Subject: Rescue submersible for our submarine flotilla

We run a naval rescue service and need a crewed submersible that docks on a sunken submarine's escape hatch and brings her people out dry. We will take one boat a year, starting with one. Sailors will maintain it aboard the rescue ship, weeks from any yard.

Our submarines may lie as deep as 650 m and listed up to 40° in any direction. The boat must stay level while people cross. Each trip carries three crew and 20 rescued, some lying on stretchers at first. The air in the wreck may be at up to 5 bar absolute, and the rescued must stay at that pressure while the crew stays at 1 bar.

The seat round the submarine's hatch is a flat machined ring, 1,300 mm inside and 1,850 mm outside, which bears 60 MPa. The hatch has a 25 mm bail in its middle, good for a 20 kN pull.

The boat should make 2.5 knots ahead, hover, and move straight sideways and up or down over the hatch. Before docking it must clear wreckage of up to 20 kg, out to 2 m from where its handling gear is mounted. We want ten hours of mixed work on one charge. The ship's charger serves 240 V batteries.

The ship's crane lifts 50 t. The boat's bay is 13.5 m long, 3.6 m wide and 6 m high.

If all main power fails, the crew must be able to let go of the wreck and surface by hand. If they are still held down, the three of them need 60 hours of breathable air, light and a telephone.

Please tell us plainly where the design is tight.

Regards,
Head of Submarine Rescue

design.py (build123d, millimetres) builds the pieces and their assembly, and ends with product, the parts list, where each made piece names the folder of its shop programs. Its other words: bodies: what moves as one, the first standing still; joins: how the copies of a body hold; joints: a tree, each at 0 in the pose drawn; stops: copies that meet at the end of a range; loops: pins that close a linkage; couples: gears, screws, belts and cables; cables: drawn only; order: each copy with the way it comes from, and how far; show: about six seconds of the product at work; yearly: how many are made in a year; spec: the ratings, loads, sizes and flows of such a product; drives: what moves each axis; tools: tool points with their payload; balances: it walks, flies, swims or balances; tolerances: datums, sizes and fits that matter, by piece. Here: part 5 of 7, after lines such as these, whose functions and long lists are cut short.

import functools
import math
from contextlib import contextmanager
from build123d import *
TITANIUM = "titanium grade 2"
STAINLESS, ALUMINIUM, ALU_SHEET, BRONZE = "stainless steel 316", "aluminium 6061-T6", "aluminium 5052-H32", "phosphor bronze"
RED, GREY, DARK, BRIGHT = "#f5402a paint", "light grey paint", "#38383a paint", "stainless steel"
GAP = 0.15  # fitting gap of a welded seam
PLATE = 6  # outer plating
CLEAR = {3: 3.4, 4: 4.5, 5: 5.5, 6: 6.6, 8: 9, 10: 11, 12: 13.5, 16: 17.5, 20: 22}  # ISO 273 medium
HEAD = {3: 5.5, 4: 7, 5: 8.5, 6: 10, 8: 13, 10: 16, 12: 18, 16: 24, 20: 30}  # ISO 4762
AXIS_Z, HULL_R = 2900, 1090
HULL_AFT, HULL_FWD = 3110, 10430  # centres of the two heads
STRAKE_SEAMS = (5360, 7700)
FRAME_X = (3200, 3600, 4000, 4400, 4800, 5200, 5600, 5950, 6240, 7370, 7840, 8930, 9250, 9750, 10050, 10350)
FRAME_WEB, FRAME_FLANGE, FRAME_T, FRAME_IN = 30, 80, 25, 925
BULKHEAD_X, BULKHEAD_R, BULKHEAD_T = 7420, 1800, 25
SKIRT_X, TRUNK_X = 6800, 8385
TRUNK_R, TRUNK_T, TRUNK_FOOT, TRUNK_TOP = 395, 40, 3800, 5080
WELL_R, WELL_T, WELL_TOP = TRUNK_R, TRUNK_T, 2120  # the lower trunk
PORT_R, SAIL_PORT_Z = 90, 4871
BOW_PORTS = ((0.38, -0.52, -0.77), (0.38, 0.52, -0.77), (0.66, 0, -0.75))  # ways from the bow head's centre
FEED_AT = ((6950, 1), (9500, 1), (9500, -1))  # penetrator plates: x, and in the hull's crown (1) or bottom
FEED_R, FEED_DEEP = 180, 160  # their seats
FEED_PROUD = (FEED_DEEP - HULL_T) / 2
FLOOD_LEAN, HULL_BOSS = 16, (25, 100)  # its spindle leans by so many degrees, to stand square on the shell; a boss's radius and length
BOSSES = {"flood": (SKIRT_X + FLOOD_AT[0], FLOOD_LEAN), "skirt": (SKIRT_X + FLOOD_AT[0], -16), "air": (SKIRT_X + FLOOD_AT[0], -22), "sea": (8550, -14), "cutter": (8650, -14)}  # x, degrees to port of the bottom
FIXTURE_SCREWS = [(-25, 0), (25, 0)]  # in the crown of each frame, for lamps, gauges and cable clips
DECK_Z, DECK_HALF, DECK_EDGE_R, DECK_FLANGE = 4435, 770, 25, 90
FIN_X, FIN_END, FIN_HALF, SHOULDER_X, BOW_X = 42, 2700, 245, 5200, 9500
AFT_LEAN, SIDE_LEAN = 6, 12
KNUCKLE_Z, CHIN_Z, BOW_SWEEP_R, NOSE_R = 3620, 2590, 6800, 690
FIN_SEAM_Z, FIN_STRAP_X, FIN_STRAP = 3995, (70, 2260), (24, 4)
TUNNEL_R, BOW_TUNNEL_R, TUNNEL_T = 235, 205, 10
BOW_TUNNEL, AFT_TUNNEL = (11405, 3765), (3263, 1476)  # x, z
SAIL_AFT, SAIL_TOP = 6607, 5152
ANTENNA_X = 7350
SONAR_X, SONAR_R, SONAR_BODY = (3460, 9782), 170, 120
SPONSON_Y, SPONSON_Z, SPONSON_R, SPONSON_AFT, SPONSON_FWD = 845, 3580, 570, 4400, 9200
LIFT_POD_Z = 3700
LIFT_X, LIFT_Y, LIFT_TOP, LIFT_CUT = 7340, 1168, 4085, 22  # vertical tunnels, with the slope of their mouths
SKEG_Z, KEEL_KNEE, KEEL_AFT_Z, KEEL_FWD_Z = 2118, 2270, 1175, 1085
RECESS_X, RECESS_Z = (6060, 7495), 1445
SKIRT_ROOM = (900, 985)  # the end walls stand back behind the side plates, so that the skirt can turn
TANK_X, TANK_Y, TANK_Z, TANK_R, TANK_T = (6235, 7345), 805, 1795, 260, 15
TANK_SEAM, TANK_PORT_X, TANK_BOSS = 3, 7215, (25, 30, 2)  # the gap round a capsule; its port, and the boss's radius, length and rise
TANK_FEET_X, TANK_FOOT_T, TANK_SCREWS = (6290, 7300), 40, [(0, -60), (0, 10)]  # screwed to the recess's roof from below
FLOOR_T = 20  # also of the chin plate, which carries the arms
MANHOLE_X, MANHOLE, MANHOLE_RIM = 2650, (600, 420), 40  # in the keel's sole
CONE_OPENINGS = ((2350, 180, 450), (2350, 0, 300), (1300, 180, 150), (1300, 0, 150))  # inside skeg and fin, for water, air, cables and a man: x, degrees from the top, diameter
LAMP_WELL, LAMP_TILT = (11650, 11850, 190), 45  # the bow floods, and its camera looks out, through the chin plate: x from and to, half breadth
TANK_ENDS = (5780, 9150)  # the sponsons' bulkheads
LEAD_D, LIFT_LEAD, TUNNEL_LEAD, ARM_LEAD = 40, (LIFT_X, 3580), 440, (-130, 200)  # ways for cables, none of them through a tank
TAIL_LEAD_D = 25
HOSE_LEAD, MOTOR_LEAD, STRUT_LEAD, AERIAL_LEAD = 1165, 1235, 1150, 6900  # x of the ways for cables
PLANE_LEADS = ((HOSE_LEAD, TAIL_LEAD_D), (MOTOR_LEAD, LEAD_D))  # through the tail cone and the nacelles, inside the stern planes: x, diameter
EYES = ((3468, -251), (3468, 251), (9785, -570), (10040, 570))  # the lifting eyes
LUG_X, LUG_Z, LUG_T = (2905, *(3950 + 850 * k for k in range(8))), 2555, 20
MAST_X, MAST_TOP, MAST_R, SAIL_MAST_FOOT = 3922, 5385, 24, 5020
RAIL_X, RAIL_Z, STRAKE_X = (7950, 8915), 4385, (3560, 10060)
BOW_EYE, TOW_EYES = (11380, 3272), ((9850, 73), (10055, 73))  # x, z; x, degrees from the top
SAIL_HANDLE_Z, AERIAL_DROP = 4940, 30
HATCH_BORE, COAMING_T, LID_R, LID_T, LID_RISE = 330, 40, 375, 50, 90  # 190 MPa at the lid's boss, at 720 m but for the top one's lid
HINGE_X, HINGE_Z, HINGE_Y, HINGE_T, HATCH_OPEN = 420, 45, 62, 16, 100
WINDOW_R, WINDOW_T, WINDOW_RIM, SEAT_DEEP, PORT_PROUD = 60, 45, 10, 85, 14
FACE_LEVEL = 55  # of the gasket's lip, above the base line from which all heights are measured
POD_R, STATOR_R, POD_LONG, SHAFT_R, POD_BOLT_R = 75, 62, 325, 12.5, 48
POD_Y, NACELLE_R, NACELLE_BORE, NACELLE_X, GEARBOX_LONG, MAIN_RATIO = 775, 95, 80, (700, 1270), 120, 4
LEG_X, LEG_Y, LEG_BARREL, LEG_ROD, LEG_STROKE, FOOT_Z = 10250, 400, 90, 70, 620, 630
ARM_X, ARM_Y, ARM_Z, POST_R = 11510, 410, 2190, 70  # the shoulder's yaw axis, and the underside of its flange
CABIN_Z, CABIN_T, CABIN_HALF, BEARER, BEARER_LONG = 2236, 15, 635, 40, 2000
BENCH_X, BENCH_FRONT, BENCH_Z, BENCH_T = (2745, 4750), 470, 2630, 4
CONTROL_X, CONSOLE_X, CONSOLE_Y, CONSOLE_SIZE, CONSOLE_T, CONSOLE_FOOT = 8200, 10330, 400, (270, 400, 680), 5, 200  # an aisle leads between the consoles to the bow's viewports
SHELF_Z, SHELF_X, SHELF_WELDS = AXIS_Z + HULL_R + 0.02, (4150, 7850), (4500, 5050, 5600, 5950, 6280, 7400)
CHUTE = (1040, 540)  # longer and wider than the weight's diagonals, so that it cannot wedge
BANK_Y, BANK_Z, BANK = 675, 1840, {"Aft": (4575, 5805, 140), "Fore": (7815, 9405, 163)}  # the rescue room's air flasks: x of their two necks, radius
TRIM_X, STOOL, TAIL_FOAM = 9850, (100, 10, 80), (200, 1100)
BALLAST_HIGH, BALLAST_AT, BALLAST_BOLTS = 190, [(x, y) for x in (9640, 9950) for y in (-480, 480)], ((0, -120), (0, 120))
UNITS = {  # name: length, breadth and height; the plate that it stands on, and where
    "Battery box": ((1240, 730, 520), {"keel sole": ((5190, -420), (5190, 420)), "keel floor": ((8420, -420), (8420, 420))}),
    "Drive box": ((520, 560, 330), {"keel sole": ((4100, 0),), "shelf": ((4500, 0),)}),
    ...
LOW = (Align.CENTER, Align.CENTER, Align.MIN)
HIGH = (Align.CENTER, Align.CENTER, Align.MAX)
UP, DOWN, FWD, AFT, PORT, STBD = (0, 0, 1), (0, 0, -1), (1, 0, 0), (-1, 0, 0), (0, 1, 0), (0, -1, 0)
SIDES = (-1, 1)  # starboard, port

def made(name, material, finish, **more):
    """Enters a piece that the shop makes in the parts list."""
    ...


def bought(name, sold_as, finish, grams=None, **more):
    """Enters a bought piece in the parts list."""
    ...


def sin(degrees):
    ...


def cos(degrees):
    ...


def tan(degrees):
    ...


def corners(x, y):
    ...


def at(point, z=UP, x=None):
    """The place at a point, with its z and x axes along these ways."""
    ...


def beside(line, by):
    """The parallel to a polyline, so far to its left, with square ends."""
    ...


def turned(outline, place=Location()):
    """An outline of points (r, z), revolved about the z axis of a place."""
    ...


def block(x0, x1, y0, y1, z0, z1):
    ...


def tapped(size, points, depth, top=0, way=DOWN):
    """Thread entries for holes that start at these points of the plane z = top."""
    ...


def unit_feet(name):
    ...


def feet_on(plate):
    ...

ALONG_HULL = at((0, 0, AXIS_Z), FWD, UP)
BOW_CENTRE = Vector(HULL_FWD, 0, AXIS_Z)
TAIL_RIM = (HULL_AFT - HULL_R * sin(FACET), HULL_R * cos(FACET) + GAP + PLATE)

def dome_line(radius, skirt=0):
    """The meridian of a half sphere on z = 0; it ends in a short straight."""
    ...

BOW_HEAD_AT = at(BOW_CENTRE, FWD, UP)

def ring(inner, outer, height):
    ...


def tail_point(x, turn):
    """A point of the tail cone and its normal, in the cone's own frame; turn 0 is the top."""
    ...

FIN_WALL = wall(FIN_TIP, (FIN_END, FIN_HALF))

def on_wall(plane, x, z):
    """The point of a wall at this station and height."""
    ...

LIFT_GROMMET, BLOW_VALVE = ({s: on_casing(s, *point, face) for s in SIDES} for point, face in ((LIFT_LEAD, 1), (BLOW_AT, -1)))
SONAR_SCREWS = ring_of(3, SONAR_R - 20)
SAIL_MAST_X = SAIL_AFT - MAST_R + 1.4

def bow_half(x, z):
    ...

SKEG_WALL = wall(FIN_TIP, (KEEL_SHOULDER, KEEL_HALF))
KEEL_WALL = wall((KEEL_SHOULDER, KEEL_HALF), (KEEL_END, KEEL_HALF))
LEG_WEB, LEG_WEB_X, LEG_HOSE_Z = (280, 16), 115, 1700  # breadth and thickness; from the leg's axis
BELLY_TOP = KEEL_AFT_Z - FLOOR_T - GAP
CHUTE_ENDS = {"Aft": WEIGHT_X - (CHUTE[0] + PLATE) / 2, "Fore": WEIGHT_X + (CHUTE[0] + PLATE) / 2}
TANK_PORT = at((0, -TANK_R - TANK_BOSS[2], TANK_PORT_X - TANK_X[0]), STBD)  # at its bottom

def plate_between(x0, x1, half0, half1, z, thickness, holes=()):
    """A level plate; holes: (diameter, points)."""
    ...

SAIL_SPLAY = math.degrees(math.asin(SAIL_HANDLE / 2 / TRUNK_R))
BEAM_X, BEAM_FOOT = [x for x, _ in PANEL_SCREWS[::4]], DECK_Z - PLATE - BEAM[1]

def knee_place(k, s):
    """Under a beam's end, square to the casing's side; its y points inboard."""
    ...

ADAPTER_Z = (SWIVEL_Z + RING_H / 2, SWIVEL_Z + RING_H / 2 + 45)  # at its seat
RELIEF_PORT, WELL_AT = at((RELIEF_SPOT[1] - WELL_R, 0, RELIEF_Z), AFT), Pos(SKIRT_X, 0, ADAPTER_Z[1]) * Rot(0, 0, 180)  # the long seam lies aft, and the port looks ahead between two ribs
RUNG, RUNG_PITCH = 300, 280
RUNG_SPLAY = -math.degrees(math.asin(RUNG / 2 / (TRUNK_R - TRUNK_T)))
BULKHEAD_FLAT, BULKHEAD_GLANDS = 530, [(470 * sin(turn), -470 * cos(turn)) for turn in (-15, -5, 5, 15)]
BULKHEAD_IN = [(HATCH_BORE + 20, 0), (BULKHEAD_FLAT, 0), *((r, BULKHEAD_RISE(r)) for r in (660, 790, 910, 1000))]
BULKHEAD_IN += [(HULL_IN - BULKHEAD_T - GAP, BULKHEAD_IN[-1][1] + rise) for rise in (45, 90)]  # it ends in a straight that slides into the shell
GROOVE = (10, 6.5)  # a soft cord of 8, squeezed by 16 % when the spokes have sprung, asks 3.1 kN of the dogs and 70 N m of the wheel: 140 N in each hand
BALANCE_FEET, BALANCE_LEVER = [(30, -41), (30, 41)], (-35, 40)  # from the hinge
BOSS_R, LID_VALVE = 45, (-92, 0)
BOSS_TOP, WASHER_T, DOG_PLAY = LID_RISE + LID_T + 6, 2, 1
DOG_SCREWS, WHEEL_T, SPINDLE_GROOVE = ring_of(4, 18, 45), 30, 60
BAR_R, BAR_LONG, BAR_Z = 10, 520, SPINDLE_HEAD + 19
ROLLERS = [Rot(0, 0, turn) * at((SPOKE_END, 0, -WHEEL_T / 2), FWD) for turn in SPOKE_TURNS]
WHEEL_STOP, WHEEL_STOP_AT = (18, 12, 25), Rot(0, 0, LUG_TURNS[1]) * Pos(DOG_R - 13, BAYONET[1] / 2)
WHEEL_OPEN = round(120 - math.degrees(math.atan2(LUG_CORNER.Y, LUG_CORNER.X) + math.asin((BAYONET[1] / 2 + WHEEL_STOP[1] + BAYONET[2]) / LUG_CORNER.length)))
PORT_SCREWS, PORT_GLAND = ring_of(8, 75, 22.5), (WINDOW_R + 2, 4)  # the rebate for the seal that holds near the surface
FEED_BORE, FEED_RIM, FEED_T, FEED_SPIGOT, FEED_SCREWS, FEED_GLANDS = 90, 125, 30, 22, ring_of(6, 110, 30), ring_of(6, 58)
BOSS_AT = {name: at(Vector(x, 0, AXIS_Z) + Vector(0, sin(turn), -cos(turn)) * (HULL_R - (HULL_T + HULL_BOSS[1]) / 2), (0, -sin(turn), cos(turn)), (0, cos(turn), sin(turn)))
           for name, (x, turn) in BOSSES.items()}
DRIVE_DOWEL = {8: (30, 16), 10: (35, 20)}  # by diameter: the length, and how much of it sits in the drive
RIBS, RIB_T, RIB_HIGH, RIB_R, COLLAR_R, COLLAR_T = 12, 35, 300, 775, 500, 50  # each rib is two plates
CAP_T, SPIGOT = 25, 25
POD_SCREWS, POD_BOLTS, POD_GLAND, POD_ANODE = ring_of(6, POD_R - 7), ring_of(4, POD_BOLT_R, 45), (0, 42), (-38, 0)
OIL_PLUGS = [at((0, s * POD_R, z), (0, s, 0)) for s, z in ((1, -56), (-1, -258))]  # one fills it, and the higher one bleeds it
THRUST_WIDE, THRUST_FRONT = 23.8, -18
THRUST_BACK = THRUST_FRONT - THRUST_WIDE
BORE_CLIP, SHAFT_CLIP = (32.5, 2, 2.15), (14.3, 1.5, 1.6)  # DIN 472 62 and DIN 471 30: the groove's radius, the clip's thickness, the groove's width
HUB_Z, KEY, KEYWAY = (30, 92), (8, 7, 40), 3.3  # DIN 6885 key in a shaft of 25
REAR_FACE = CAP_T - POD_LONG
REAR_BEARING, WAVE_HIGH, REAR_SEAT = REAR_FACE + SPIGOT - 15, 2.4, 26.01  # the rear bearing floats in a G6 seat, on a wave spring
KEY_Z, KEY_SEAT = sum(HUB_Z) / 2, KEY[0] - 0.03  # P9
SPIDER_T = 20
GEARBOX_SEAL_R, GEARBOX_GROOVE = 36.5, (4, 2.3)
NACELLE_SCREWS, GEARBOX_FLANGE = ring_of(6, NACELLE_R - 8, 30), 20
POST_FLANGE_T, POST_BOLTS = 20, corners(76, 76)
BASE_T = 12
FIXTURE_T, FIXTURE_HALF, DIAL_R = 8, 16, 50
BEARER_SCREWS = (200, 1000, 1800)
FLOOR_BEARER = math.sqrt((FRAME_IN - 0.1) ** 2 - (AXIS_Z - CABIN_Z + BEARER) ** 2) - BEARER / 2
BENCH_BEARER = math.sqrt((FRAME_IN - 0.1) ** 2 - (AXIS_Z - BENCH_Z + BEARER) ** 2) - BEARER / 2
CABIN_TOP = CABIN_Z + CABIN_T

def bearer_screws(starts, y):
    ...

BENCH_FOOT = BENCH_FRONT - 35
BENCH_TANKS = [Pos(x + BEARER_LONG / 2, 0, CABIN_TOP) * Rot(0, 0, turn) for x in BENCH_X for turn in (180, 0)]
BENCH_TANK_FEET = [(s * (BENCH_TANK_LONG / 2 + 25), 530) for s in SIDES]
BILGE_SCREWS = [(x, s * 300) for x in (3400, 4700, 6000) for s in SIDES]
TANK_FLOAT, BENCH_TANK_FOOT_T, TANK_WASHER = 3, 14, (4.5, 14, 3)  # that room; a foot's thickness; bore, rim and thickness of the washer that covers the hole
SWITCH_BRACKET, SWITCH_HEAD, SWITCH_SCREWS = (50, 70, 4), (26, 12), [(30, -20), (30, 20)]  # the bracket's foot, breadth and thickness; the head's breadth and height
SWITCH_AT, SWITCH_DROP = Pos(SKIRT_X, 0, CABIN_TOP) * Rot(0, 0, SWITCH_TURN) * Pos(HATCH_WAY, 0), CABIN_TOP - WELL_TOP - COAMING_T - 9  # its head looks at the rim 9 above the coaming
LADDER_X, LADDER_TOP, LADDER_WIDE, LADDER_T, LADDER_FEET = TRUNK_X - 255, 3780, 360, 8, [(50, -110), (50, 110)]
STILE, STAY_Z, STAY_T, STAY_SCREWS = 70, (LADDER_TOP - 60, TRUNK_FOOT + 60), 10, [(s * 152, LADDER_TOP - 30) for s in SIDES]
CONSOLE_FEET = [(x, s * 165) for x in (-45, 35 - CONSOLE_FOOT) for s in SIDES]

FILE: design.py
FLOOR_WAY = (FEED_AT[2][0] - 60, 160)  # over the keel's penetrator plate: x, diameter
VALVE_WAY = (8600, -215, 220)  # over the hull valves of depth gauge and rope cutter: x, y, diameter


@made("Control floor", ALU_SHEET, "aluminium")
def make_control_floor():
    feet = [(LADDER_X + x, y) for x, y in LADDER_FEET] + [(CONSOLE_X + x, s * CONSOLE_Y + y) for x, y in CONSOLE_FEET for s in SIDES]
    holes = [(CLEAR[8], bearer_screws([CONTROL_X], FLOOR_BEARER)), (8, feet), (12, feet_on("control floor")), (FLOOR_WAY[1], [(FLOOR_WAY[0], 0)]), (VALVE_WAY[2], [VALVE_WAY[:2]])]
    return plate_between(7800, 10450, CABIN_HALF, CABIN_HALF, CABIN_Z, CABIN_T, holes)


def folded(line, thickness, length, plane):
    """Sheet bent to a line, which is its middle; it runs half its length to each side of the plane."""
    with BuildPart() as sheet:
        with BuildSketch(plane) as section:
            Polygon(*beside(line, thickness / 2), *beside(line, -thickness / 2)[::-1], align=None)
            for a, b, c in zip(line, line[1:], line[2:]):
                inward = (Vector(a) - Vector(b)).normalized() + (Vector(c) - Vector(b)).normalized()
                for way, radius in ((1, 2 * thickness), (-1, 3 * thickness)):
                    fillet(section.vertices().sort_by_distance(Vector(b) + inward * way * thickness / 2)[0], radius)
        extrude(amount=length / 2, both=True)
    return sheet.part


@made("Bench", ALU_SHEET, GREY)
def make_bench():
    """Two in a row seat eleven; drawn for the port side, about its middle."""
    foot, seat = CABIN_TOP + BENCH_T / 2, BENCH_Z + BENCH_T / 2
    with BuildPart() as bench_sheet:
        add(folded([(BENCH_FOOT - 25, foot), (BENCH_FRONT, foot), (BENCH_FRONT, seat), (BENCH_BEARER + BEARER / 2, seat)], BENCH_T, BEARER_LONG, Plane.YZ))
        with Locations(*[(x - BEARER_LONG / 2, y, z) for x in BEARER_SCREWS for y, z in ((BENCH_FOOT, foot), (BENCH_BEARER, seat))]):
            Cylinder(CLEAR[8] / 2, 10, mode=Mode.SUBTRACT)
    return bench_sheet.part


@bought("Cushion", "flame-proof bench cushion 1980 x 360 x 50", "#2a3a5c plastic", 4000, material="foam")
def make_cushion():
    with BuildPart() as cushion:
        Box(1980, 360, 50, align=LOW)
        chamfer(cushion.edges().group_by(Axis.Z)[-1], 12)
    return cushion.part


@made("Ladder", ALU_SHEET, GREY)
def make_ladder():
    t = LADDER_T
    with BuildPart() as ladder:
        add(folded([(80, t / 2), (0, t / 2), (0, LADDER_TOP - CABIN_TOP)], t, LADDER_WIDE, Plane.XZ))
        with BuildSketch(Plane.YZ):
            with Locations(*[(0, 215 + RUNG_PITCH * k) for k in range(5)]):
                RectangleRounded(270, 240, 20)
            with Locations(*[(y, z - CABIN_TOP) for y, z in STAY_SCREWS]):
                Circle(CLEAR[8] / 2)
        extrude(amount=10, both=True, mode=Mode.SUBTRACT)
        with Locations(*LADDER_FEET):
            Cylinder(CLEAR[8] / 2, 40, mode=Mode.SUBTRACT)
    return ladder.part


@made("Ladder stile", ALU_SHEET, GREY)
def make_ladder_stile():
    """Welded along each edge; held at both ends, the ladder bears 100 kN before it buckles, and a climber bends it by 20 MPa."""
    with BuildPart() as stile:
        with BuildSketch(Plane.XZ):
            Rectangle(STILE, LADDER_TOP - CABIN_TOP, align=(Align.MIN, Align.MIN))
            fillet(vertices().group_by(Axis.Y)[-1].sort_by(Axis.X)[-1], 40)
        extrude(amount=LADDER_T / 2, both=True)
    return stile.part


@made("Ladder stay", TITANIUM, GREY)
def make_ladder_stay():
    """Welded across the trunk's foot, it holds the ladder's top and is its last step."""
    back = TRUNK_X - LADDER_X + LADDER_T / 2 + STAY_T
    with BuildPart() as stay:
        with BuildSketch(Plane.YZ):
            with Locations((0, STAY_Z[0])):
                Rectangle(2 * math.sqrt((TRUNK_R - TRUNK_T - 0.05) ** 2 - back**2), STAY_Z[1] - STAY_Z[0], align=(Align.CENTER, Align.MIN))
            with Locations(*STAY_SCREWS):
                Circle(4, mode=Mode.SUBTRACT)  # M8
        extrude(amount=-STAY_T)
    return stay.part


BOARD, BOARD_T, BOARD_HOLES, STANDOFF = (140, 100), 2.4, corners(65, 45), 10
CONSOLE_BACK = at((CONSOLE_T / 2, 0, 0), FWD, PORT)
CONSOLE_DESK = Pos(0, 0, CONSOLE_SIZE[2] + CONSOLE_T / 2)
ON_BACK = {"Stop board": (-95, 540), "Valve board": (95, 540), "Computer": (0, 300)}
COMPUTER_FEET, DISPLAY_FEET, STICK_FEET = corners(130, 70), [(0, -60), (0, 60)], [(0, -32), (0, 32)]
DISPLAY_AT, STICK_AT, STOP_AT, CONSOLE_LEAD = (-60, 0), (-200, -110), (-200, 120), 620


@made("Console", ALU_SHEET, GREY)
def make_console():
    """A desk on an upright, whose back carries the computer and the boards."""
    deep, wide, high = CONSOLE_SIZE
    shifted = lambda origin, points: [(origin[0] + x, origin[1] + y) for x, y in points]
    with BuildPart() as console:
        add(folded([(-CONSOLE_FOOT, CONSOLE_T / 2), (0, CONSOLE_T / 2), (0, high), (-deep, high)], CONSOLE_T, wide, Plane.XZ))
        with Locations(*CONSOLE_FEET):
            Cylinder(CLEAR[8] / 2, 20, mode=Mode.SUBTRACT)
        with BuildSketch(Plane(CONSOLE_BACK)):
            with Locations(*shifted(ON_BACK["Stop board"], BOARD_HOLES), *shifted(ON_BACK["Valve board"], BOARD_HOLES)):
                Circle(1.5)  # M3
            with Locations(*shifted(ON_BACK["Computer"], COMPUTER_FEET)):
                Circle(2.5)  # M5
            with Locations((0, CONSOLE_LEAD)):
                Circle(LEAD_D / 2)
        extrude(amount=-CONSOLE_T, mode=Mode.SUBTRACT)
        with BuildSketch(Plane(CONSOLE_DESK)):
            with Locations(*shifted(DISPLAY_AT, DISPLAY_FEET), *shifted(STICK_AT, STICK_FEET)):
                Circle(2.5)  # M5
            with Locations(STOP_AT, STICK_AT):
                Circle(11.15)
        extrude(amount=-CONSOLE_T, mode=Mode.SUBTRACT)
    return console.part


@made("Console cheek", ALU_SHEET, GREY)
def make_console_cheek():
    """Welded to foot, upright and desk on each side, it makes the console a box."""
    deep, top, back = CONSOLE_SIZE[0], CONSOLE_SIZE[2] + CONSOLE_T / 2, CONSOLE_T / 2
    with BuildPart() as side:
        with BuildSketch(Plane.XZ):
            Polygon((-CONSOLE_FOOT, 0), (back, 0), (back, top), (-deep, top), (-deep, top - 60), align=None)
            fillet(vertices().group_by(Axis.X)[-1], 3 * CONSOLE_T)
        extrude(amount=CONSOLE_T / 2, both=True)
    return side.part


def bare_board():
    with BuildPart() as board:
        Box(*BOARD, BOARD_T, align=LOW)
        with Locations(*BOARD_HOLES):
            Hole(1.6)
    return board.part


@made("Stop board", "FR4", "green")
def make_stop_board():
    return bare_board()


@made("Valve board", "FR4", "green")
def make_valve_board():
    return bare_board()


@bought("Standoff", "hexagon standoff M3 x 10, male and female", "brass", 2, threads=[{"male": True, "d": 3, "pitch": 0.5, "from": [0, 0, 0], "to": [0, 0, -5]}, *tapped(3, [(0, 0)], 7, STANDOFF)])
def make_standoff():
    with BuildPart() as post:
        with BuildSketch():
            RegularPolygon(2.75, 6, major_radius=False)
        extrude(amount=STANDOFF)
        Cylinder(1.5, 5, align=HIGH)
        with Locations((0, 0, STANDOFF)):
            Cylinder(1.5, 7, align=HIGH, mode=Mode.SUBTRACT)
    return post.part


def footed(feet, foot, body):
    with BuildPart() as whole:
        Box(*foot, 5, align=LOW)
        add(body)
        with Locations(*feet):
            Cylinder(CLEAR[5] / 2, 12, mode=Mode.SUBTRACT)
    return whole.part


@bought("Computer", "fanless control computer 24 V 40 W with CAN, gyrocompass, insulation and leak monitors", DARK, 5000)
def make_computer():
    return footed(COMPUTER_FEET, (280, 170), block(-115, 115, -85, 85, 0, 80))


@bought("Display", "15 inch marine display 24 V 25 W on a stand", "black plastic", 4500)
def make_display():
    return footed(DISPLAY_FEET, (70, 150), [block(-15, 15, -35, 35, 0, 120), block(10, 45, -180, 180, 60, 320)])


@bought("Joystick", "three-axis Hall joystick 5 V", "black plastic", 400)
def make_joystick():
    return footed(STICK_FEET, (50, 84), turned([(0, -25), (10, -25), (10, 2), (22, 2), (22, 15), (8, 40), (8, 60), (16, 70), (16, 120), (0, 126)]))


STOP_BUTTON = "emergency stop button 22 mm, 40 mm head, twist release, 2 NC"


@bought("Stop button", STOP_BUTTON, "red plastic", 56, threads=[{"male": True, "d": 22, "pitch": 1.5, "from": [0, 0, -13], "to": [0, 0, -0.5]}])
def make_stop_button():
    return turned([(0, -47), (11, -47), (11, 0), (14.75, 0), (14.75, 11), (9, 11), (9, 20), (20, 20), (20, 34), (15, 39), (0, 39)])


@bought("Stop button nut", STOP_BUTTON + ", its nut", "grey plastic", 4, threads=[{"male": False, "d": 22, "pitch": 1.5, "from": [0, 0, 0], "to": [0, 0, 6]}])
def make_stop_button_nut():
    return ring(11, 14.5, 6)


# ---------------------------------------------------------------- screws, all of them A4-80 and set with thread-locking compound
@functools.cache
def screw(standard, size, length):
    """The head bears on z = 0, and the shank points down."""
    r = size / 2
    head = {"ISO4762": [(r, 0), (HEAD[size] / 2, 0), (HEAD[size] / 2, size), (0, size)],
            "ISO7380": [(r, 0), (0.875 * size, 0), (0.875 * size, 0.1 * size), (0.7 * size, 0.38 * size), (0.42 * size, 0.55 * size), (0, 0.55 * size)],
            "ISO10642": [(r, -0.62 * size), (1.12 * size, 0), (0, 0)]}[standard]
    with BuildPart() as body:
        add(turned([(0, -length), (r, -length), *head]))
        with BuildSketch(Plane.XY.offset(head[-1][1])):
            RegularPolygon((0.4 if standard == "ISO4762" else 0.31) * size, 6, major_radius=False)
        extrude(amount=-0.4 * size, mode=Mode.SUBTRACT)
    return body.part


@bought("Hinge nut", "ISO7040 M20", BRIGHT, material=STAINLESS)
def make_hinge_nut():
    with BuildPart() as nut:
        with BuildSketch():
            RegularPolygon(15, 6, major_radius=False)
        extrude(amount=18)
        Cylinder(14, 24, align=LOW)
        Hole(10)
    return nut.part


# ---------------------------------------------------------------- the build, step by step
PLACES, BODIES, JOINS, ORDER = {}, {"hull": []}, [], []
JOINTS, DRIVES, STOPS, LOOPS, COUPLES, TOOLS = [], [], [], [], [], []
STEPS = [ORDER]
HERE, OVER, ON_FLOOR = Location(), Rot(180, 0, 0), Pos(0, 0, -FACE_LEVEL)
SIDE_NAME = {-1: "stbd", 1: "port"}
CAP, BUTTON, SUNK = "ISO4762", "ISO7380", "ISO10642"


def spot(place, point=(0, 0, 0)):
    return [round(v, 4) for v in (place * Pos(*point)).position]


def way_of(place, way=UP):
    return [round(v, 6) for v in Vector(spot(Location((0, 0, 0), place.orientation), Vector(way) * 1000)) / 1000]


def fit(name, places=HERE, come=None, travel=100, on="hull", path=None, **joins):
    """One step of the build: puts a copy (or several) on a body, and joins it. It comes along its own z unless told otherwise."""
    several = isinstance(places, list)
    places, copies = places if several else [places], []
    for place in places:
        PLACES.setdefault(name, []).append(ON_FLOOR * place)
        copies.append(f"{name}-{len(PLACES[name])}")
    BODIES.setdefault(on, []).extend(copies)
    JOINS.extend([copy, other, kind] for kind, others in joins.items() for other in ([others] if isinstance(others, str) else others) for copy in copies)
    STEPS[-1].append({"put": list(copies), **(way_in(come or way_of(places[0]), travel, path) if STEPS[-1] else {})})
    return copies if several else copies[0]


def way_in(come, travel, path):
    return {"path": [list(move) for move in path]} if path else {"from": [round(v, 6) for v in Vector(come).normalized()], "travel": travel}


@contextmanager
def bench(name, come=UP, travel=100, path=None):
    """What is fitted within is built aside, and then goes in as one."""
    STEPS.append([])
    yield
    steps = STEPS.pop()
    STEPS[-1] += [{"group": name, "steps": steps}, {"put": ["@" + name], **(way_in(come, travel, path) if STEPS[-1] else {})}]


@contextmanager
def as_bought():
    """The parts of one bought unit go in together, the way of the first."""
    first = len(STEPS[-1])
    yield
    STEPS[-1][first:] = [{**STEPS[-1][first], "put": [copy for step in STEPS[-1][first:] for copy in step["put"]]}]


def screws(standard, size, length, face, points=((0, 0),), on="hull", finish=BRIGHT, path=None):
    """Screws whose heads bear on the plane z = 0 of a place."""
    name = {BRIGHT: "", RED: "Red ", DARK: "Dark "}[finish] + {CAP: "cap", BUTTON: "button", SUNK: "sunk"}[standard] + f" screw M{size}x{length}"
    name = name[0].upper() + name[1:]
    bought(name, f"{standard} M{size}x{length}", finish, material=STAINLESS)(lambda: screw(standard, size, length))
    return fit(name, [face * Pos(x, y) for x, y in points], None, length + 5, on, path)


def set_dowels(d, face, points, flange, on="hull"):
    """Dowels that stand out of a drive's flange, which is the plane z = 0 of a place."""
    fit(f"Drive dowel {d}", [face * Pos(x, y, -DRIVE_DOWEL[d][1]) for x, y in points], travel=60, on=on, glue=flange)


def joint(name, on, place, span=None, kind="hinge", **more):
    """A joint about or along a place's z axis; the body that it moves has its name."""
    JOINTS.append({"name": name, "type": kind, "on": on, "moves": name, "at": spot(ON_FLOOR * place), "axis": way_of(place), **({"range": list(span)} if span else {}), **more})
    return name


def drive(name, by, rated, peak, speed, brake=True):
    DRIVES.append({"joint": name, "by": list(by), "rated": rated, "peak": peak, "speed": speed, "brake": brake})


def twin(plane, thickness=PLATE):
    """Turns a flat starboard plate over to lie on the port side."""
    mid = plane.offset(-thickness / 2)
    flip = lambda v: Vector(v.X, -v.Y, v.Z)
    return Location(Plane(flip(mid.origin), flip(mid.x_dir), -flip(mid.z_dir))) * Location(mid).inverse()


def dome_height(radius, r):
    (r0, z0), (r1, z1) = next((a, b) for a, b in zip(dome_line(radius), dome_line(radius)[1:]) if b[0] >= r)
    return z0 + (z1 - z0) * (r - r0) / (r1 - r0)


def strake_at(x):
    return ("Aft strake-1", "Mid strake-1", "Fore strake-1")[sum(x > seam for seam in STRAKE_SEAMS)]


def hatch(name, place, seat, come=None, travel=150, path=None, bar=False, holder="Balance"):
    """Seal and lid are taken off again while the coaming is welded in; here they go in as one."""
    lid, wheel = f"{name} hatch", f"{name} wheel"
    up, down, pivot = way_of(place), way_of(place, DOWN), place * Pos(HINGE_X, 0, HINGE_Z)
    hinge, outside = pivot * at((0, 0, 0), PORT), HINGE_Y + 2 * HINGE_T + 0.5
    with bench(lid, come or up, travel, path):
        coaming = fit("Coaming", place, weld=seat)
        fit("Hinge lug", [pivot * Pos(0, s * (outside - HINGE_T / 2), 0) for s in SIDES], weld=coaming)
        fit("Hatch seal", place * Pos(0, 0, 4 - GROOVE[1]), glue=coaming)
        with bench(f"{name} lid", up, 150):
            dish = fit("Hatch lid", place, on=lid)
            boss = fit("Spindle boss", place, travel=200, on=lid, weld=dish)
            arms = fit("Hinge arm", [place * Pos(0, y, 0) for y in (-HINGE_Y, HINGE_Y + HINGE_T)], on=lid, weld=dish)
            fit("Equalising valve", place * Pos(*LID_VALVE, LID_RISE + LID_T), on=lid)
            with as_bought():
                balance = [fit(f"{holder} case", pivot, way_of(place, FWD), 130), fit(f"{holder} shaft", pivot, on=lid)]
            for s in SIDES:
                screws(CAP, 12, 30, pivot * at((BALANCE_LEVER[0], s * (HINGE_Y + HINGE_T), BALANCE_LEVER[1]), (0, s, 0)), on=lid, finish=RED)
            fit("Thrust washer", place * Pos(0, 0, BOSS_TOP), on=lid)
            with bench(f"{name} spindle", up, 230):
                spindle = fit("Spindle", place, on=wheel)
                if bar:
                    fit("Tommy bar", place * at((0, 0, BAR_Z), PORT), travel=320, on=wheel, weld=spindle)
                seal = fit("Spindle seal", place * Pos(0, 0, SPINDLE_GROOVE), down, 120, wheel, press=spindle)
        screws(CAP, 20, 220, hinge * Pos(0, 0, outside), finish=RED)
        fit("Hinge nut", hinge * OVER * Pos(0, 0, outside), travel=40)
        screws(CAP, 10, 25, pivot * Pos(0, 0, 10 - HINGE_Z), BALANCE_FEET, finish=RED)
        with bench(wheel, down, 60):
            spokes = fit("Hatch wheel", place * Pos(0, 0, -COAMING_T - DOG_PLAY), on=wheel)
            stop = fit("Wheel stop", place * Pos(0, 0, -COAMING_T - DOG_PLAY) * WHEEL_STOP_AT, on=wheel, weld=spokes)
            for roller in ROLLERS:
                fit("Dog roller", place * Pos(0, 0, -COAMING_T - DOG_PLAY) * roller, travel=30, on=wheel)
        screws(CAP, 8, 45, place * Pos(0, 0, -COAMING_T - DOG_PLAY - WHEEL_T) * OVER, DOG_SCREWS, wheel)
    joint(lid, "hull", hinge, (0, HATCH_OPEN), after={wheel: 60}, holds_by=balance)
    joint(wheel, lid, place, (0, WHEEL_OPEN), holds_by=[seal, boss])
    STOPS.extend([{"joint": lid, "at": 0, "between": [dish, coaming]}, {"joint": lid, "at": HATCH_OPEN, "between": [arms[0], coaming]}])
    STOPS.extend({"joint": wheel, "at": end, "between": [stop, coaming]} for end in (0, WHEEL_OPEN))


def line_hole(size, places, plate):
    """Grommets go in when the welding is done; here they follow their plate."""
    for place in places:
        fit(f"Grommet {size}", place, travel=25, press=plate)


def rungs(x, way, levels, tube):
    """Up the wall of a trunk, on the side that lies this way from its axis."""
    foot = Vector(way) * ((TRUNK_R - TRUNK_T) * cos(RUNG_SPLAY) - 0.2)
    fit("Rung", [at(Vector(x, 0, z) + foot, -Vector(way), Vector(way).cross(Vector(UP))) for z in levels], weld=tube)


def viewport(place, shell):
    fit("Port seat", place, travel=120, weld=shell)
    fit("Port seal", place * Pos(0, 0, -PORT_GLAND[1] / 2), travel=20, press=fit("Port window", place, travel=50))
    fit("Port ring", place, travel=30)
    screws(BUTTON, 8, 20, place * Pos(0, 0, 8), PORT_SCREWS)


def stand_units(plate, z, path=None, screw_path=None, only=UNITS):
    """Screws down the bought units that stand on a plate; the paths are functions of the unit's place."""
    for name in only:
        for x, y in UNITS[name][1].get(plate, ()):
            fit(name, Pos(x, y, z), UP, 1000 if "floor" in plate else 600, path=path and path(x, y))
            screws(CAP, 12, 25 if z == CABIN_TOP else 30, Pos(x, y, z + BASE_T), unit_feet(name), path=screw_path and screw_path(x, y))


def console(place, name):
    back, desk = place * CONSOLE_BACK, place * CONSOLE_DESK
    with bench(name, UP, 1100):
        sheet = fit("Console", place)
        for s in SIDES:
            fit("Console cheek", place * Pos(0, s * (CONSOLE_SIZE[1] + CONSOLE_T) / 2), (0, s, 0), weld=sheet)
        line_hole(LEAD_D, [back * Pos(0, CONSOLE_LEAD, 0)], sheet)
        fit("Computer", back * Pos(*ON_BACK["Computer"]))
        screws(CAP, 5, 10, back * Pos(*ON_BACK["Computer"], 5), COMPUTER_FEET)
        for board in ("Stop board", "Valve board"):
            fit("Standoff", [back * Pos(*ON_BACK[board]) * Pos(*hole) for hole in BOARD_HOLES], travel=20)
            fit(board, back * Pos(*ON_BACK[board], STANDOFF), travel=30)
            screws(CAP, 3, 6, back * Pos(*ON_BACK[board], STANDOFF + BOARD_T), BOARD_HOLES)
        for part, where, feet in (("Display", DISPLAY_AT, DISPLAY_FEET), ("Joystick", STICK_AT, STICK_FEET)):
            fit(part, desk * Pos(*where))
            screws(CAP, 5, 10, desk * Pos(*where, 5), feet)
        fit("Stop button", desk * Pos(*STOP_AT))
        fit("Stop button nut", desk * Pos(*STOP_AT, -CONSOLE_T - 6), DOWN, 60)
    screws(CAP, 8, 16, place * Pos(0, 0, CONSOLE_T), CONSOLE_FEET)


def frames(stations, come, end):
    for x in stations:
        web = fit("Frame web", at((x - FRAME_WEB / 2, 0, AXIS_Z), FWD), come, abs(end - x) + 60, weld=strake_at(x))
        fit("Frame flange", at((x - FRAME_FLANGE / 2, 0, AXIS_Z), FWD), come, abs(end - x) + 60, weld=web)


def frames_in(x0, x1):
    return [x for x in FRAME_X if x0 < x < x1]


def bearers(x, y, z):
    """Each pair is welded to the frames that it lies on, while the hull is still bare."""
    under = [f"Frame flange-{FRAME_ORDER.index(station) + 1}" for station in frames_in(x, x + BEARER_LONG)]
    for s in SIDES:
        fit("Bearer", Pos(x, s * y, z), (0, -s, 1), 60, weld=under)


def hull_bosses(x0, x1, shell):
    for name, (x, _) in BOSSES.items():
        if x0 < x < x1:
            fit("Hull boss", BOSS_AT[name], way_of(BOSS_AT[name], DOWN), weld=shell)


FIXTURES = {"Cabin lamp": (3600, 4800, 5950, 9250), "Intercom": (6240, 9750), "Skirt gauge": (7370,), "Depth gauge": (10050,)}  # the frames that they hang on


def under_crown(x):
    return at((x, 0, AXIS_Z + FRAME_IN), DOWN, FWD)


def hang_fixtures(x0, x1):
    """They come in through the hull's open end, below the frames."""
    hung = {name: [x for x in stations if x0 < x < x1] for name, stations in FIXTURES.items()}
    for name, stations in hung.items():
        if stations:
            fit(name, [under_crown(x) for x in stations], travel=200)
    screws(CAP, 6, 20, under_crown(0) * Pos(0, 0, FIXTURE_T), [(x + u, v) for stations in hung.values() for x in stations for u, v in FIXTURE_SCREWS], path=[(0, 0, -200)])


def boss_valves(x0, x1):
    for name, (x, _) in list(BOSSES.items())[1:]:
        if x0 < x < x1:
            fit("Hull valve", BOSS_AT[name], travel=300)
            fit("Penetrator", BOSS_AT[name] * Pos(0, 0, -HULL_BOSS[1]) * OVER, travel=40)

FRAME_ORDER = [*frames_in(STRAKE_SEAMS[0], SKIRT_X)[::-1], *frames_in(SKIRT_X, STRAKE_SEAMS[1]), *frames_in(0, STRAKE_SEAMS[0])[::-1], *frames_in(STRAKE_SEAMS[1], 12000)]
BULKHEAD_AT = at((BULKHEAD_X + BULKHEAD_IN[-1][1], 0, AXIS_Z), AFT)
FEEDS = [at((x, 0, AXIS_Z + way * (HULL_R + FEED_PROUD)), (0, 0, way), FWD) for x, way in FEED_AT]
FEED_PIPES = ((2, 3, 4), (2, 4, 5), (3,))  # the glands that pass a pipe, which has a stop valve inside


def tank_screws(face, points, path=None):
    """They are tightened to 6 N m only, with thread lock."""
    fit("Tank washer", [face * Pos(x, y) for x, y in points], travel=20, path=path)
    screws(BUTTON, 8, 30, face * Pos(0, 0, TANK_WASHER[2]), points, path=path)


def build_pressure_hull():
    """The two compartments' outfit slides in over its bearers before the heads are welded on."""
    mid = fit("Mid strake")
    hull_bosses(*STRAKE_SEAMS, mid)
    frames(frames_in(STRAKE_SEAMS[0], SKIRT_X)[::-1], AFT, STRAKE_SEAMS[0])
    frames(frames_in(SKIRT_X, STRAKE_SEAMS[1]), FWD, STRAKE_SEAMS[1])
    boss_valves(*STRAKE_SEAMS)
    sleeve = fit("Well sleeve", Pos(SKIRT_X, 0, ADAPTER_Z[1] + RIB_HIGH + COLLAR_T), DOWN, 400, weld=mid)
    well = fit("Well", WELL_AT, DOWN, 700, weld=sleeve)
    rungs(SKIRT_X, PORT, [WELL_TOP + COAMING_T - RUNG_PITCH * k for k in (1, 2)], well)
    aft = fit("Aft strake", come=AFT, weld=mid)
    frames(frames_in(0, STRAKE_SEAMS[0])[::-1], AFT, HULL_AFT)
    for x in BENCH_X:
        bearers(x, FLOOR_BEARER, CABIN_Z)
        bearers(x, BENCH_BEARER, BENCH_Z)
    with bench("rescue floor", AFT, 4600):
        fit("Rescue floor")
        fit("Bilge tank", Pos(0, 0, CABIN_Z), DOWN)
        tank_screws(Pos(0, 0, CABIN_TOP), BILGE_SCREWS)
    screws(BUTTON, 8, 30, Pos(0, 0, CABIN_TOP), bearer_screws(BENCH_X, FLOOR_BEARER))
    down_the_aisle = lambda x, inboard, lift: [(0, 0, lift), (0, inboard, 0), (1700 - x, 0, 0)]
    for place in BENCH_TANKS[::-1]:
        way = down_the_aisle(place.position.X, way_of(place, STBD)[1] * 300, 45)
        fit("Bench tank", place, path=way)
        tank_screws(place * Pos(0, 0, BENCH_TANK_FOOT_T), BENCH_TANK_FEET, way[:2])
    for x in BENCH_X[::-1]:
        for turn in (180, 0):
            seat = Pos(x + BEARER_LONG / 2, 0, 0) * Rot(0, 0, turn)
            sheet = fit("Bench", seat, path=down_the_aisle(x + BEARER_LONG / 2, way_of(seat, STBD)[1] * 400, 10))
            fit("Cushion", seat * Pos(0, BENCH_FRONT + 185, BENCH_Z + BENCH_T), glue=sheet)
        screws(BUTTON, 8, 12, Pos(0, 0, CABIN_TOP + BENCH_T), bearer_screws([x], BENCH_FOOT))
        screws(BUTTON, 8, 20, Pos(0, 0, BENCH_Z + BENCH_T), bearer_screws([x], BENCH_BEARER))
    stand_units("rescue floor", CABIN_TOP, lambda x, y: down_the_aisle(x, -y or 1, 20), lambda x, y: [(0, 0, 780)], only=["Gas panel", "Scrubber"])
    hatch("lower", at((SKIRT_X, 0, WELL_TOP + COAMING_T), UP, AFT), well, path=[(0, 0, 650), (1700, 0, 0)], bar=True)
    fit("Hatch switch", SWITCH_AT, travel=150)
    screws(BUTTON, 8, 20, SWITCH_AT * Pos(0, 0, SWITCH_BRACKET[2]), SWITCH_SCREWS)
    fit("Flood spindle", BOSS_AT["flood"], travel=700)
    hang_fixtures(0, BULKHEAD_X)
    with bench("bulkhead", FWD, 400):
        hatch("bulkhead", BULKHEAD_AT * Pos(0, 0, COAMING_T), fit("Bulkhead", BULKHEAD_AT, weld=mid), travel=500, bar=True, holder="Door brake")
        fit("Penetrator", [BULKHEAD_AT * Pos(x, y) for x, y in BULKHEAD_GLANDS], travel=400)
    fore = fit("Fore strake", come=FWD, weld=mid)
    frames(frames_in(STRAKE_SEAMS[1], 12000), FWD, HULL_FWD)
    hull_bosses(STRAKE_SEAMS[1], HULL_FWD, fore)
    boss_valves(STRAKE_SEAMS[1], HULL_FWD)
    bearers(CONTROL_X, FLOOR_BEARER, CABIN_Z)
    sleeve = fit("Trunk sleeve", Pos(TRUNK_X, 0, TRUNK_FOOT), travel=250, weld=fore)
    with bench("control raft", FWD, 2700):
        fit("Control floor")
        for s in SIDES:
            console(Pos(CONSOLE_X, s * CONSOLE_Y, CABIN_TOP), f"{SIDE_NAME[s]} console")
        stand_units("control floor", CABIN_TOP)
        with bench("ladder"):
            ladder = fit("Ladder", Pos(LADDER_X, 0, CABIN_TOP))
            for s in SIDES:
                fit("Ladder stile", Pos(LADDER_X - LADDER_T / 2, s * (LADDER_WIDE + LADDER_T) / 2, CABIN_TOP), (0, s, 0), weld=ladder)
        screws(CAP, 8, 20, Pos(LADDER_X, 0, CABIN_TOP + LADDER_T), LADDER_FEET)
    screws(BUTTON, 8, 30, Pos(0, 0, CABIN_TOP), bearer_screws([CONTROL_X], FLOOR_BEARER), path=[(0, 0, 1100)])
    hang_fixtures(BULKHEAD_X, HULL_FWD)
    fit("Aft head", at((HULL_AFT, 0, AXIS_Z), AFT), travel=500, weld=aft)
    head = fit("Bow head", BOW_HEAD_AT, weld=fore)
    with bench("trunk", UP, 520):
        trunk = fit("Trunk", Pos(TRUNK_X, 0, 0), weld=sleeve)
        fit("Ladder stay", Pos(LADDER_X - LADDER_T / 2, 0, 0), DOWN, weld=trunk)
        rungs(TRUNK_X, AFT, [LADDER_TOP + RUNG_PITCH * k for k in range(1, 5)], trunk)
    screws(CAP, 8, 20, at((LADDER_X + LADDER_T / 2, 0, 0), FWD, PORT), STAY_SCREWS)
    for way in BOW_PORTS:
        viewport(at(BOW_CENTRE + Vector(way).normalized() * (HULL_R + PORT_PROUD), way), head)
    for k, place in enumerate(FEEDS):
        fit("Penetrator seat", place, travel=FEED_DEEP, weld=strake_at(FEED_AT[k][0]))
        with bench(f"penetrator plate {k + 1}", way_of(place), 240):
            fit("Penetrator seal", place * Pos(0, 0, -11.5), way_of(place, DOWN), 30, press=fit("Penetrator plate", place))
            fit("Penetrator", [place * Pos(x, y, FEED_T) for x, y in FEED_GLANDS], travel=40)
            fit("Long hull valve", [place * Rot(0, 0, 60 * n + 90) * Pos(0, -FEED_GLANDS[0][0], -FEED_SPIGOT) * OVER for n in FEED_PIPES[k]], travel=40)
        screws(CAP, 12, 50, place * Pos(0, 0, FEED_T), FEED_SCREWS)


def trim_tank(foot, base, name, travel=100):
    """A sphere of two tank heads on a stool."""
    centre = foot * Pos(0, 0, STOOL[2] + dome_height(TANK_R, STOOL[0] - STOOL[1]) + 0.1)
    with bench(name, way_of(foot), travel):
        lower = fit("Tank head", centre * OVER, way_of(foot), 60, weld=fit("Tank stool", foot, weld=base))
        port = centre * Pos(0, 0, TANK_R + TANK_BOSS[2])
        fit("Tank boss", port, weld=fit("Ported head", centre, weld=lower))
        fit("Penetrator", port, travel=40)
    return centre


TANK_PORTS = {}


def to_side(s):
    """Turns what is drawn for the port side to face this one."""
    return Rot(0, 0, 90 - 90 * s)


def build_keel():
    TANK_PORTS["aft"] = trim_tank(at((HULL_AFT - dome_height(HULL_R, STOOL[0] - STOOL[1]) - 0.1, 0, AXIS_Z), AFT), "Aft head-1", "aft trim tank")
    cone = fit("Tail cone", ALONG_HULL, AFT, 1700, weld="Aft head-1")
    skeg = fit("Skeg side", HERE, STBD, 300, weld=cone)
    tunnel = fit("Aft tunnel", HERE, PORT, 300, weld=skeg)
    line_hole(TAIL_LEAD_D, [at((AFT_TUNNEL[0] + TUNNEL_R, TUNNEL_LEAD, AFT_TUNNEL[1]), FWD)], tunnel)
    skegs = [skeg, fit("Skeg side", twin(SKEG_WALL), PORT, 300, weld=[cone, tunnel])]
    for aft, fwd, _ in BANK.values():
        for x in (aft, fwd):
            fit("Flask hanger", [Pos(x, s * BANK_Y, BANK_Z) * to_side(s) for s in SIDES], DOWN, weld=strake_at(x))
    sides = [fit("Keel side", place, (0, s, 0), 600, weld="Mid strake-1") for s, place in zip(SIDES, (HERE, twin(KEEL_WALL)))]
    roof = fit("Recess roof", HERE, DOWN, 400, weld=sides)
    fit("Aft recess wall", Pos(SKIRT_X - SKIRT_ROOM[0] - PLATE / 2, 0, KEEL_AFT_Z), DOWN, 300, weld=roof)
    fit("Fore recess wall", Pos(SKIRT_X + SKIRT_ROOM[1] + PLATE / 2, 0, KEEL_FWD_Z), DOWN, 400, weld=roof)
    webs = fit("Leg web", [Pos(LEG_X + x, 0, 0) * to_side(-s) for s in SIDES for x in (-LEG_WEB_X, LEG_WEB_X)], DOWN, weld="Fore strake-1")
    with bench("keel floor", DOWN, 700):
        floor = fit("Keel floor", weld=[*webs, *sides])
        TANK_PORTS["fore"] = trim_tank(Pos(TRIM_X, 0, KEEL_FWD_Z), floor, "fore trim tank")
        for x, y in BALLAST_AT:
            fit("Trim ballast", Pos(x, y, KEEL_FWD_Z), travel=620)
            fit("Anode", Pos(x, y, KEEL_FWD_Z + BALLAST_HIGH), travel=20)
            screws(CAP, 20, 50, Pos(x, y, KEEL_FWD_Z - FLOOR_T) * OVER, BALLAST_BOLTS, finish=RED)
    fit("Toe wall", HERE, FWD, 1200, weld=[floor, *sides])
    sole = fit("Keel sole", HERE, DOWN, weld=[*skegs, *sides])
    fit("Skeg sole", HERE, (-0.4, 0, -1), weld=skegs)
    chute = fit("Chute side", [Pos(0, s * (CHUTE[1] + PLATE) / 2, 0) for s in SIDES], DOWN, weld=sole)
    chute += [fit(f"{end} chute end", Pos(x, 0, BELLY_TOP), DOWN, 800, weld=[sole, *chute]) for end, x in CHUTE_ENDS.items()]
    fit("Belly end", HERE, FWD, 40, weld=fit("Belly", HERE, DOWN, 800, weld=[sole, *chute]))


def build_capsule(s):
    """Welded up and tested on the bench, it slides in through the keel's side when the skirt is hung."""
    along, feet = at((TANK_X[0] + GAP, s * TANK_Y, TANK_Z), FWD), [Pos(x, s * TANK_Y, RECESS_Z + FLOOR_T) * to_side(s) for x in TANK_FEET_X]
    with bench(f"{SIDE_NAME[s]} ballast tank", (0, s, 0), 400):
        shell, TANK_PORTS[s] = fit("Tank barrel", along), along * TANK_PORT
        fit("Tank boss", TANK_PORTS[s], weld=shell)
        for x, way in zip((TANK_X[0] + GAP, TANK_X[1] - GAP), (AFT, FWD)):
            fit("Tank head", at((x, s * TANK_Y, TANK_Z), way), weld=shell)
        fit("Tank foot", feet, DOWN, weld=shell)
        fit("Penetrator", TANK_PORTS[s], travel=40)
    for foot in feet:
        screws(CAP, 12, 40, foot * Pos(0, 0, -FLOOR_T) * Rot(0, 180, 0), TANK_SCREWS, finish=RED)


LAMPS = at((LAMP_WELL[0] - 2, 0, CHIN_Z), (sin(LAMP_TILT), 0, -cos(LAMP_TILT)), (cos(LAMP_TILT), 0, sin(LAMP_TILT)))


def build_casing():
    """Every edge that meets another plate is welded tight; the joins name the seams that hold each plate."""
    pillars = fit("Deck pillar", [Pos(x, 0, SHELF_Z + FLOOR_T) for x in BEAM_X], weld=fit("Shelf", weld="Mid strake-1"))
    stays = []
    for k, (x, y) in enumerate(EYES):
        stays += fit("Aft eye stay" if k < 2 else "Fore eye stay", [Pos(x + u, 0, 0) * Rot(0, 0, 180 * (y > 0)) for u in (-145, 145)], weld=strake_at(x))
    casings = []
    for s in SIDES:
        casings += [fit(f"{part} casing {SIDE_NAME[s]}", HERE, (0, s, 1), weld=strake_at(x)) for part, x in (("Aft", FIN_END), ("Mid", SKIRT_X))]
        fin = fit("Fin side", twin(FIN_WALL) if s > 0 else HERE, (-0.3, s, 0), weld="Tail cone-1")
        middle, normal, along = (Vector(v.X, -s * v.Y, v.Z) for v in (on_wall(FIN_WALL, sum(FIN_STRAP_X) / 2, FIN_SEAM_Z), FIN_WALL.z_dir, FIN_WALL.x_dir))
        fit("Fin strap", at(middle, normal, along), weld=fin)
        if s < 0:
            beams = [fit("Deck beam" if k else "Aft deck beam", Pos(x, 0, DECK_Z - PLATE), PORT, 100, weld=[casings[min(k, 1)], pillars[k]]) for k, x in enumerate(BEAM_X)]
        for k in range(len(BEAM_X)):
            fit("Deck knee" if k else "Aft deck knee", knee_place(k, s), path=[(0, -s * 150, 0), (100, 0, 0), (0, 0, 400)], weld=[beams[k], casings[min(k, 1) - 2]])
    aft_deck = fit("Aft deck", weld=["Fin side-1", "Fin side-2", *casings[::2], *stays[:4]])
    deck = fit("Sail deck", travel=800, weld=["Trunk-1", *casings[1::2]])
    line_hole(LEAD_D, [Pos(AERIAL_LEAD, 0, DECK_Z)], deck)
    fit("Sail collar", Pos(TRUNK_X, 0, DECK_Z), travel=750, weld=deck)
    sail = [fit("Sail side", place, (0, s, 0), weld=deck) for s, place in zip(SIDES, (HERE, Pos(0, 0, DECK_Z + SAIL_TOP - PLATE) * OVER))]
    top = fit("Sail top", weld=sail)
    apron = fit("Bow apron", HERE, FWD, 1500, weld="Fore strake-1")
    chin = fit("Chin plate", HERE, DOWN, weld=apron)
    line_hole(LEAD_D, [Pos(ARM_X + x, s * (ARM_Y + y), CHIN_Z) for s in SIDES for x, y in ((0, 0), ARM_LEAD)], chin)
    fit("Lamp plate", LAMPS, UP, weld=chin)
    cap = fit("Bow cap", travel=900, weld=[apron, deck, *casings[1::2], *stays[4:]])
    line_hole(LEAD_D, [at((BOW_TUNNEL[0], TUNNEL_LEAD, BOW_TUNNEL[1] + BOW_TUNNEL_R - TUNNEL_T - 1), DOWN)], fit("Bow tunnel", HERE, PORT, 1800, weld=cap))
    for s in SIDES:
        side, turn, out = SIDE_NAME[s], Rot(0, 0, 90 + 90 * s), (0, s, 0.2)
        fit("Sponson bulkhead", [Pos(x, 0, 0) * turn for x in TANK_ENDS], out, weld=f"Mid casing {side}-1")
        line_hole(LEAD_D, [LIFT_GROMMET[s]], f"Mid casing {side}-1")
        shell = fit(f"Sponson shell {side}", HERE, out, 700, weld=f"Mid casing {side}-1")
        for part, way in (("heel", (-1, s, 0)), ("crown", (-1, s, 1)), ("nose", (1, s, 0.2))):
            fit(f"Sponson {part} {side}", HERE, way, 200, weld=shell)
        fit("Lift tunnel", Pos(LIFT_X, 0, 0) * turn * Pos(-LIFT_X, 0, 0), UP, 1200, weld=shell)
        for part in ("Aft", "Fore"):
            fit(f"{part} rubbing strake", Pos(0, 0, SPONSON_Z) * (OVER if s > 0 else HERE), (0, s, 0), weld=shell)
        normal = Vector(0, s * cos(SIDE_LEAN), sin(SIDE_LEAN))
        fit("Deck rail", at((sum(RAIL_X) / 2, s * (DECK_HALF + (DECK_Z - RAIL_Z) * tan(SIDE_LEAN)), RAIL_Z), normal, FWD), weld=f"Mid casing {side}-1")
        below = 90 + math.degrees(math.asin((AXIS_Z - LUG_Z) / HULL_R))
        for x in LUG_X:
            if x < TAIL_RIM[0]:
                fit("Lug", ALONG_HULL * at(*tail_point(x, -s * below), tail_point(x + s, -s * below)[0] - tail_point(x, -s * below)[0]), weld="Tail cone-1")
            else:
                fit("Lug", at((x, s * HULL_R * sin(below), LUG_Z), (0, s * sin(below), cos(below)), (s, 0, 0)), weld=strake_at(x))
        for x, turn in TOW_EYES:
            fit("Tow eye", at((x, s * HULL_R * sin(turn), AXIS_Z + HULL_R * cos(turn)), (0, s * sin(turn), cos(turn)), (0, s * cos(turn), -sin(turn))), (0, s, 0), 400, weld="Fore strake-1")
        turn = math.degrees(math.asin((BOW_EYE[0] - BOW_X) / BOW_SWEEP_R))
        fit("Bow eye", at((BOW_EYE[0], s * bow_half(BOW_EYE[0], 0), BOW_EYE[1]), (sin(turn), s * cos(turn), 0), UP), weld=apron)
        post = fit("Post", Pos(ARM_X, s * ARM_Y, ARM_Z + POST_FLANGE_T), DOWN, weld=chin)
        fit("Post flange", Pos(ARM_X, s * ARM_Y, ARM_Z), DOWN, weld=post)
    for x, y in EYES:
        fit("Lifting eye", Pos(x, y, DECK_Z), weld=aft_deck if x < BOW_X else cap)
    masts = Pos(MAST_X, 0, MAST_TOP), Pos(SAIL_MAST_X, 0, MAST_TOP) * Rot(0, 0, 180)
    for name, place, come, base in zip(("Deck mast", "Sail mast"), masts, (UP, AFT), (aft_deck, top)):
        fit(name, place, come, weld=base)
        fit("Insulator", place * at((MAST_R, 0, -AERIAL_DROP), FWD), travel=30)
    for way in (FWD, PORT, STBD):
        viewport(at(Vector(TRUNK_X, 0, SAIL_PORT_Z) + Vector(way) * (TRUNK_R + PORT_PROUD), way), "Trunk-1")
    fit("Sail handle", at((TRUNK_X, -TRUNK_R * cos(SAIL_SPLAY), SAIL_HANDLE_Z), STBD, FWD), weld="Trunk-1")
    hatch("top", Pos(TRUNK_X, 0, TRUNK_TOP + COAMING_T), "Trunk-1")
    with bench("sail window"):
        fit("Antenna", Pos(ANTENNA_X, 0, SAIL_TOP), DOWN, glue=fit("Sail window", Pos(0, 0, SAIL_TOP), glue=top))
    for x in SONAR_X:
        fit("Sonar", Pos(x, 0, DECK_Z), travel=120)
        screws(BUTTON, 6, 16, Pos(x, 0, DECK_Z + 10), SONAR_SCREWS, finish=DARK)


def pod(name, place, rotor, geared=False):
    """A motor pod on the bench; its stator and rotor."""
    up, down = way_of(place), way_of(place, DOWN)
    housing = fit("Pod housing", place)
    with as_bought():
        motor = fit("Stator", place, travel=260, press=housing), fit("Rotor", place, on=rotor)
    shaft = fit("Pod shaft", place, travel=320, on=rotor, press=motor[1])
    with as_bought():
        fit("Rear inner ring", place * Pos(0, 0, REAR_BEARING), down, 60, rotor, press=shaft)
        fit("Rear outer ring", place * Pos(0, 0, REAR_BEARING))
    with as_bought():
        fit("Resolver rotor", place * Pos(0, 0, REAR_BEARING - 22), down, 40, rotor, glue=shaft)
        resolver = fit("Resolver stator", place * Pos(0, 0, REAR_BEARING - 22))
    with bench(f"{name} rear cap", down, 60):
        cap = fit("Pod rear cap", place, glue=resolver)
        fit("Wave spring", place * Pos(0, 0, REAR_BEARING - WAVE_HIGH), travel=30)
        fit("Pod seal", place * Pos(0, 0, REAR_FACE + 12), travel=30, press=cap)
        for part, point in (("Pod gland", POD_GLAND), ("Anode", POD_ANODE)):
            fit(part, place * Pos(*point, -POD_LONG) * OVER, travel=40)
    screws(SUNK, 5, 35, place * Pos(0, 0, -POD_LONG) * OVER, POD_SCREWS)
    with bench(f"{name} front cap", up, 160):
        cap = fit("Pod front cap", place)
        with as_bought():
            fit("Thrust outer ring", place * Pos(0, 0, THRUST_BACK), down, 50, press=cap)
            fit("Thrust inner ring", place * Pos(0, 0, THRUST_BACK), on=rotor, press=shaft)
        fit("Bore circlip", place * Pos(0, 0, THRUST_BACK - BORE_CLIP[1]), down, 30, snap=cap)
        fit("Pod seal", place * Pos(0, 0, -CAP_T - 12), down, 30, press=cap)
    screws(SUNK, 5, 35, place, POD_SCREWS)
    fit("Shaft circlip", place * Pos(0, 0, THRUST_FRONT), travel=130, on=rotor, snap=shaft)
    if geared:
        fit("Gearbox seal", place * Pos(0, 0, GEARBOX_GROOVE[1] / 2), travel=130)
    else:
        fit("Shaft seal", place * Pos(0, 0, -10), travel=130, press=cap)
    for plug in OIL_PLUGS:
        fit("Oil plug", place * plug * Pos(0, 0, -0.5), travel=20)
    fit("Key", place * Pos(0, 0, KEY_Z), way_of(place, FWD), 20, rotor, press=shaft)
    return motor


def key_on(propeller_name, place, body, travel):
    fit(propeller_name, place * Pos(0, 0, HUB_Z[0]), travel=travel, on=body)
    fit("Hub washer", place * Pos(0, 0, HUB_Z[1]), travel=20, on=body)
    screws(CAP, 10, 25, place * Pos(0, 0, HUB_Z[1] + 4), on=body)


TUNNEL_PODS = {"aft thruster": at((AFT_TUNNEL[0], 0, AFT_TUNNEL[1]), STBD), "bow thruster": at((BOW_TUNNEL[0], 0, BOW_TUNNEL[1]), STBD, UP),
               **{f"{SIDE_NAME[s]} lift": at((LIFT_X, s * LIFT_Y, LIFT_POD_Z), UP, (s, 0, 0)) for s in SIDES}}
MAIN_PODS = {s: at((NACELLE_X[0] + GEARBOX_LONG - GEARBOX_FLANGE, s * POD_Y, AXIS_Z), AFT, (0, 0, s)) for s in SIDES}

def build_tunnel_thrusters():
    for (name, place), tunnel in zip(TUNNEL_PODS.items(), ("Aft tunnel-1", "Bow tunnel-1", "Lift tunnel-1", "Lift tunnel-2")):
        spider, screw_name, rpm = ("Bow spider", "Bow propeller", 800) if "bow" in name else ("Pod spider", "Tunnel propeller", 620)
        fit(spider, place, travel=900, weld=tunnel)
        with bench(f"{name} pod", way_of(place, DOWN), 720 if "lift" in name else 1000):
            motor = pod(name, place, name)
        screws(SUNK, 8, 35, place * Pos(0, 0, SPIDER_T), POD_BOLTS)
        key_on(screw_name, place, name, 900)
        drive(joint(name, "hull", place), motor, 55, 80, 6 * rpm, brake=False)


def plane_grommets(s, nacelle):
    """When the plane is welded on, they are pushed in from inside: through the nacelle's open end, and through the manhole and the skeg."""
    for x, d, way in ((STRUT_LEAD, TAIL_LEAD_D, UP), *((*hole, (0, -s, 0)) for hole in PLANE_LEADS)):
        place = Pos(x, s * POD_Y, AXIS_Z) * at(Vector(way) * math.sqrt(NACELLE_BORE ** 2 - (d / 2 + 4) ** 2), -Vector(way))
        fit(f"Grommet {d}", place, travel=60, press=nacelle)
    for x, d in PLANE_LEADS:
        place, opening = ALONG_HULL * at(*tail_point(x, -90 * s)) * Pos(0, 0, -PLATE - 1) * OVER, CONE_OPENINGS[2][0]
        across = [round(v) for v in Vector(opening, 0, AXIS_Z) - Vector(spot(place, (0, 0, 40)))]
        fit(f"Grommet {d}", place, path=[way_of(place, (0, 0, 40)), across, (0, 0, -800), (MANHOLE_X - opening, 0, -600), (0, 0, -600)], press="Tail cone-1")
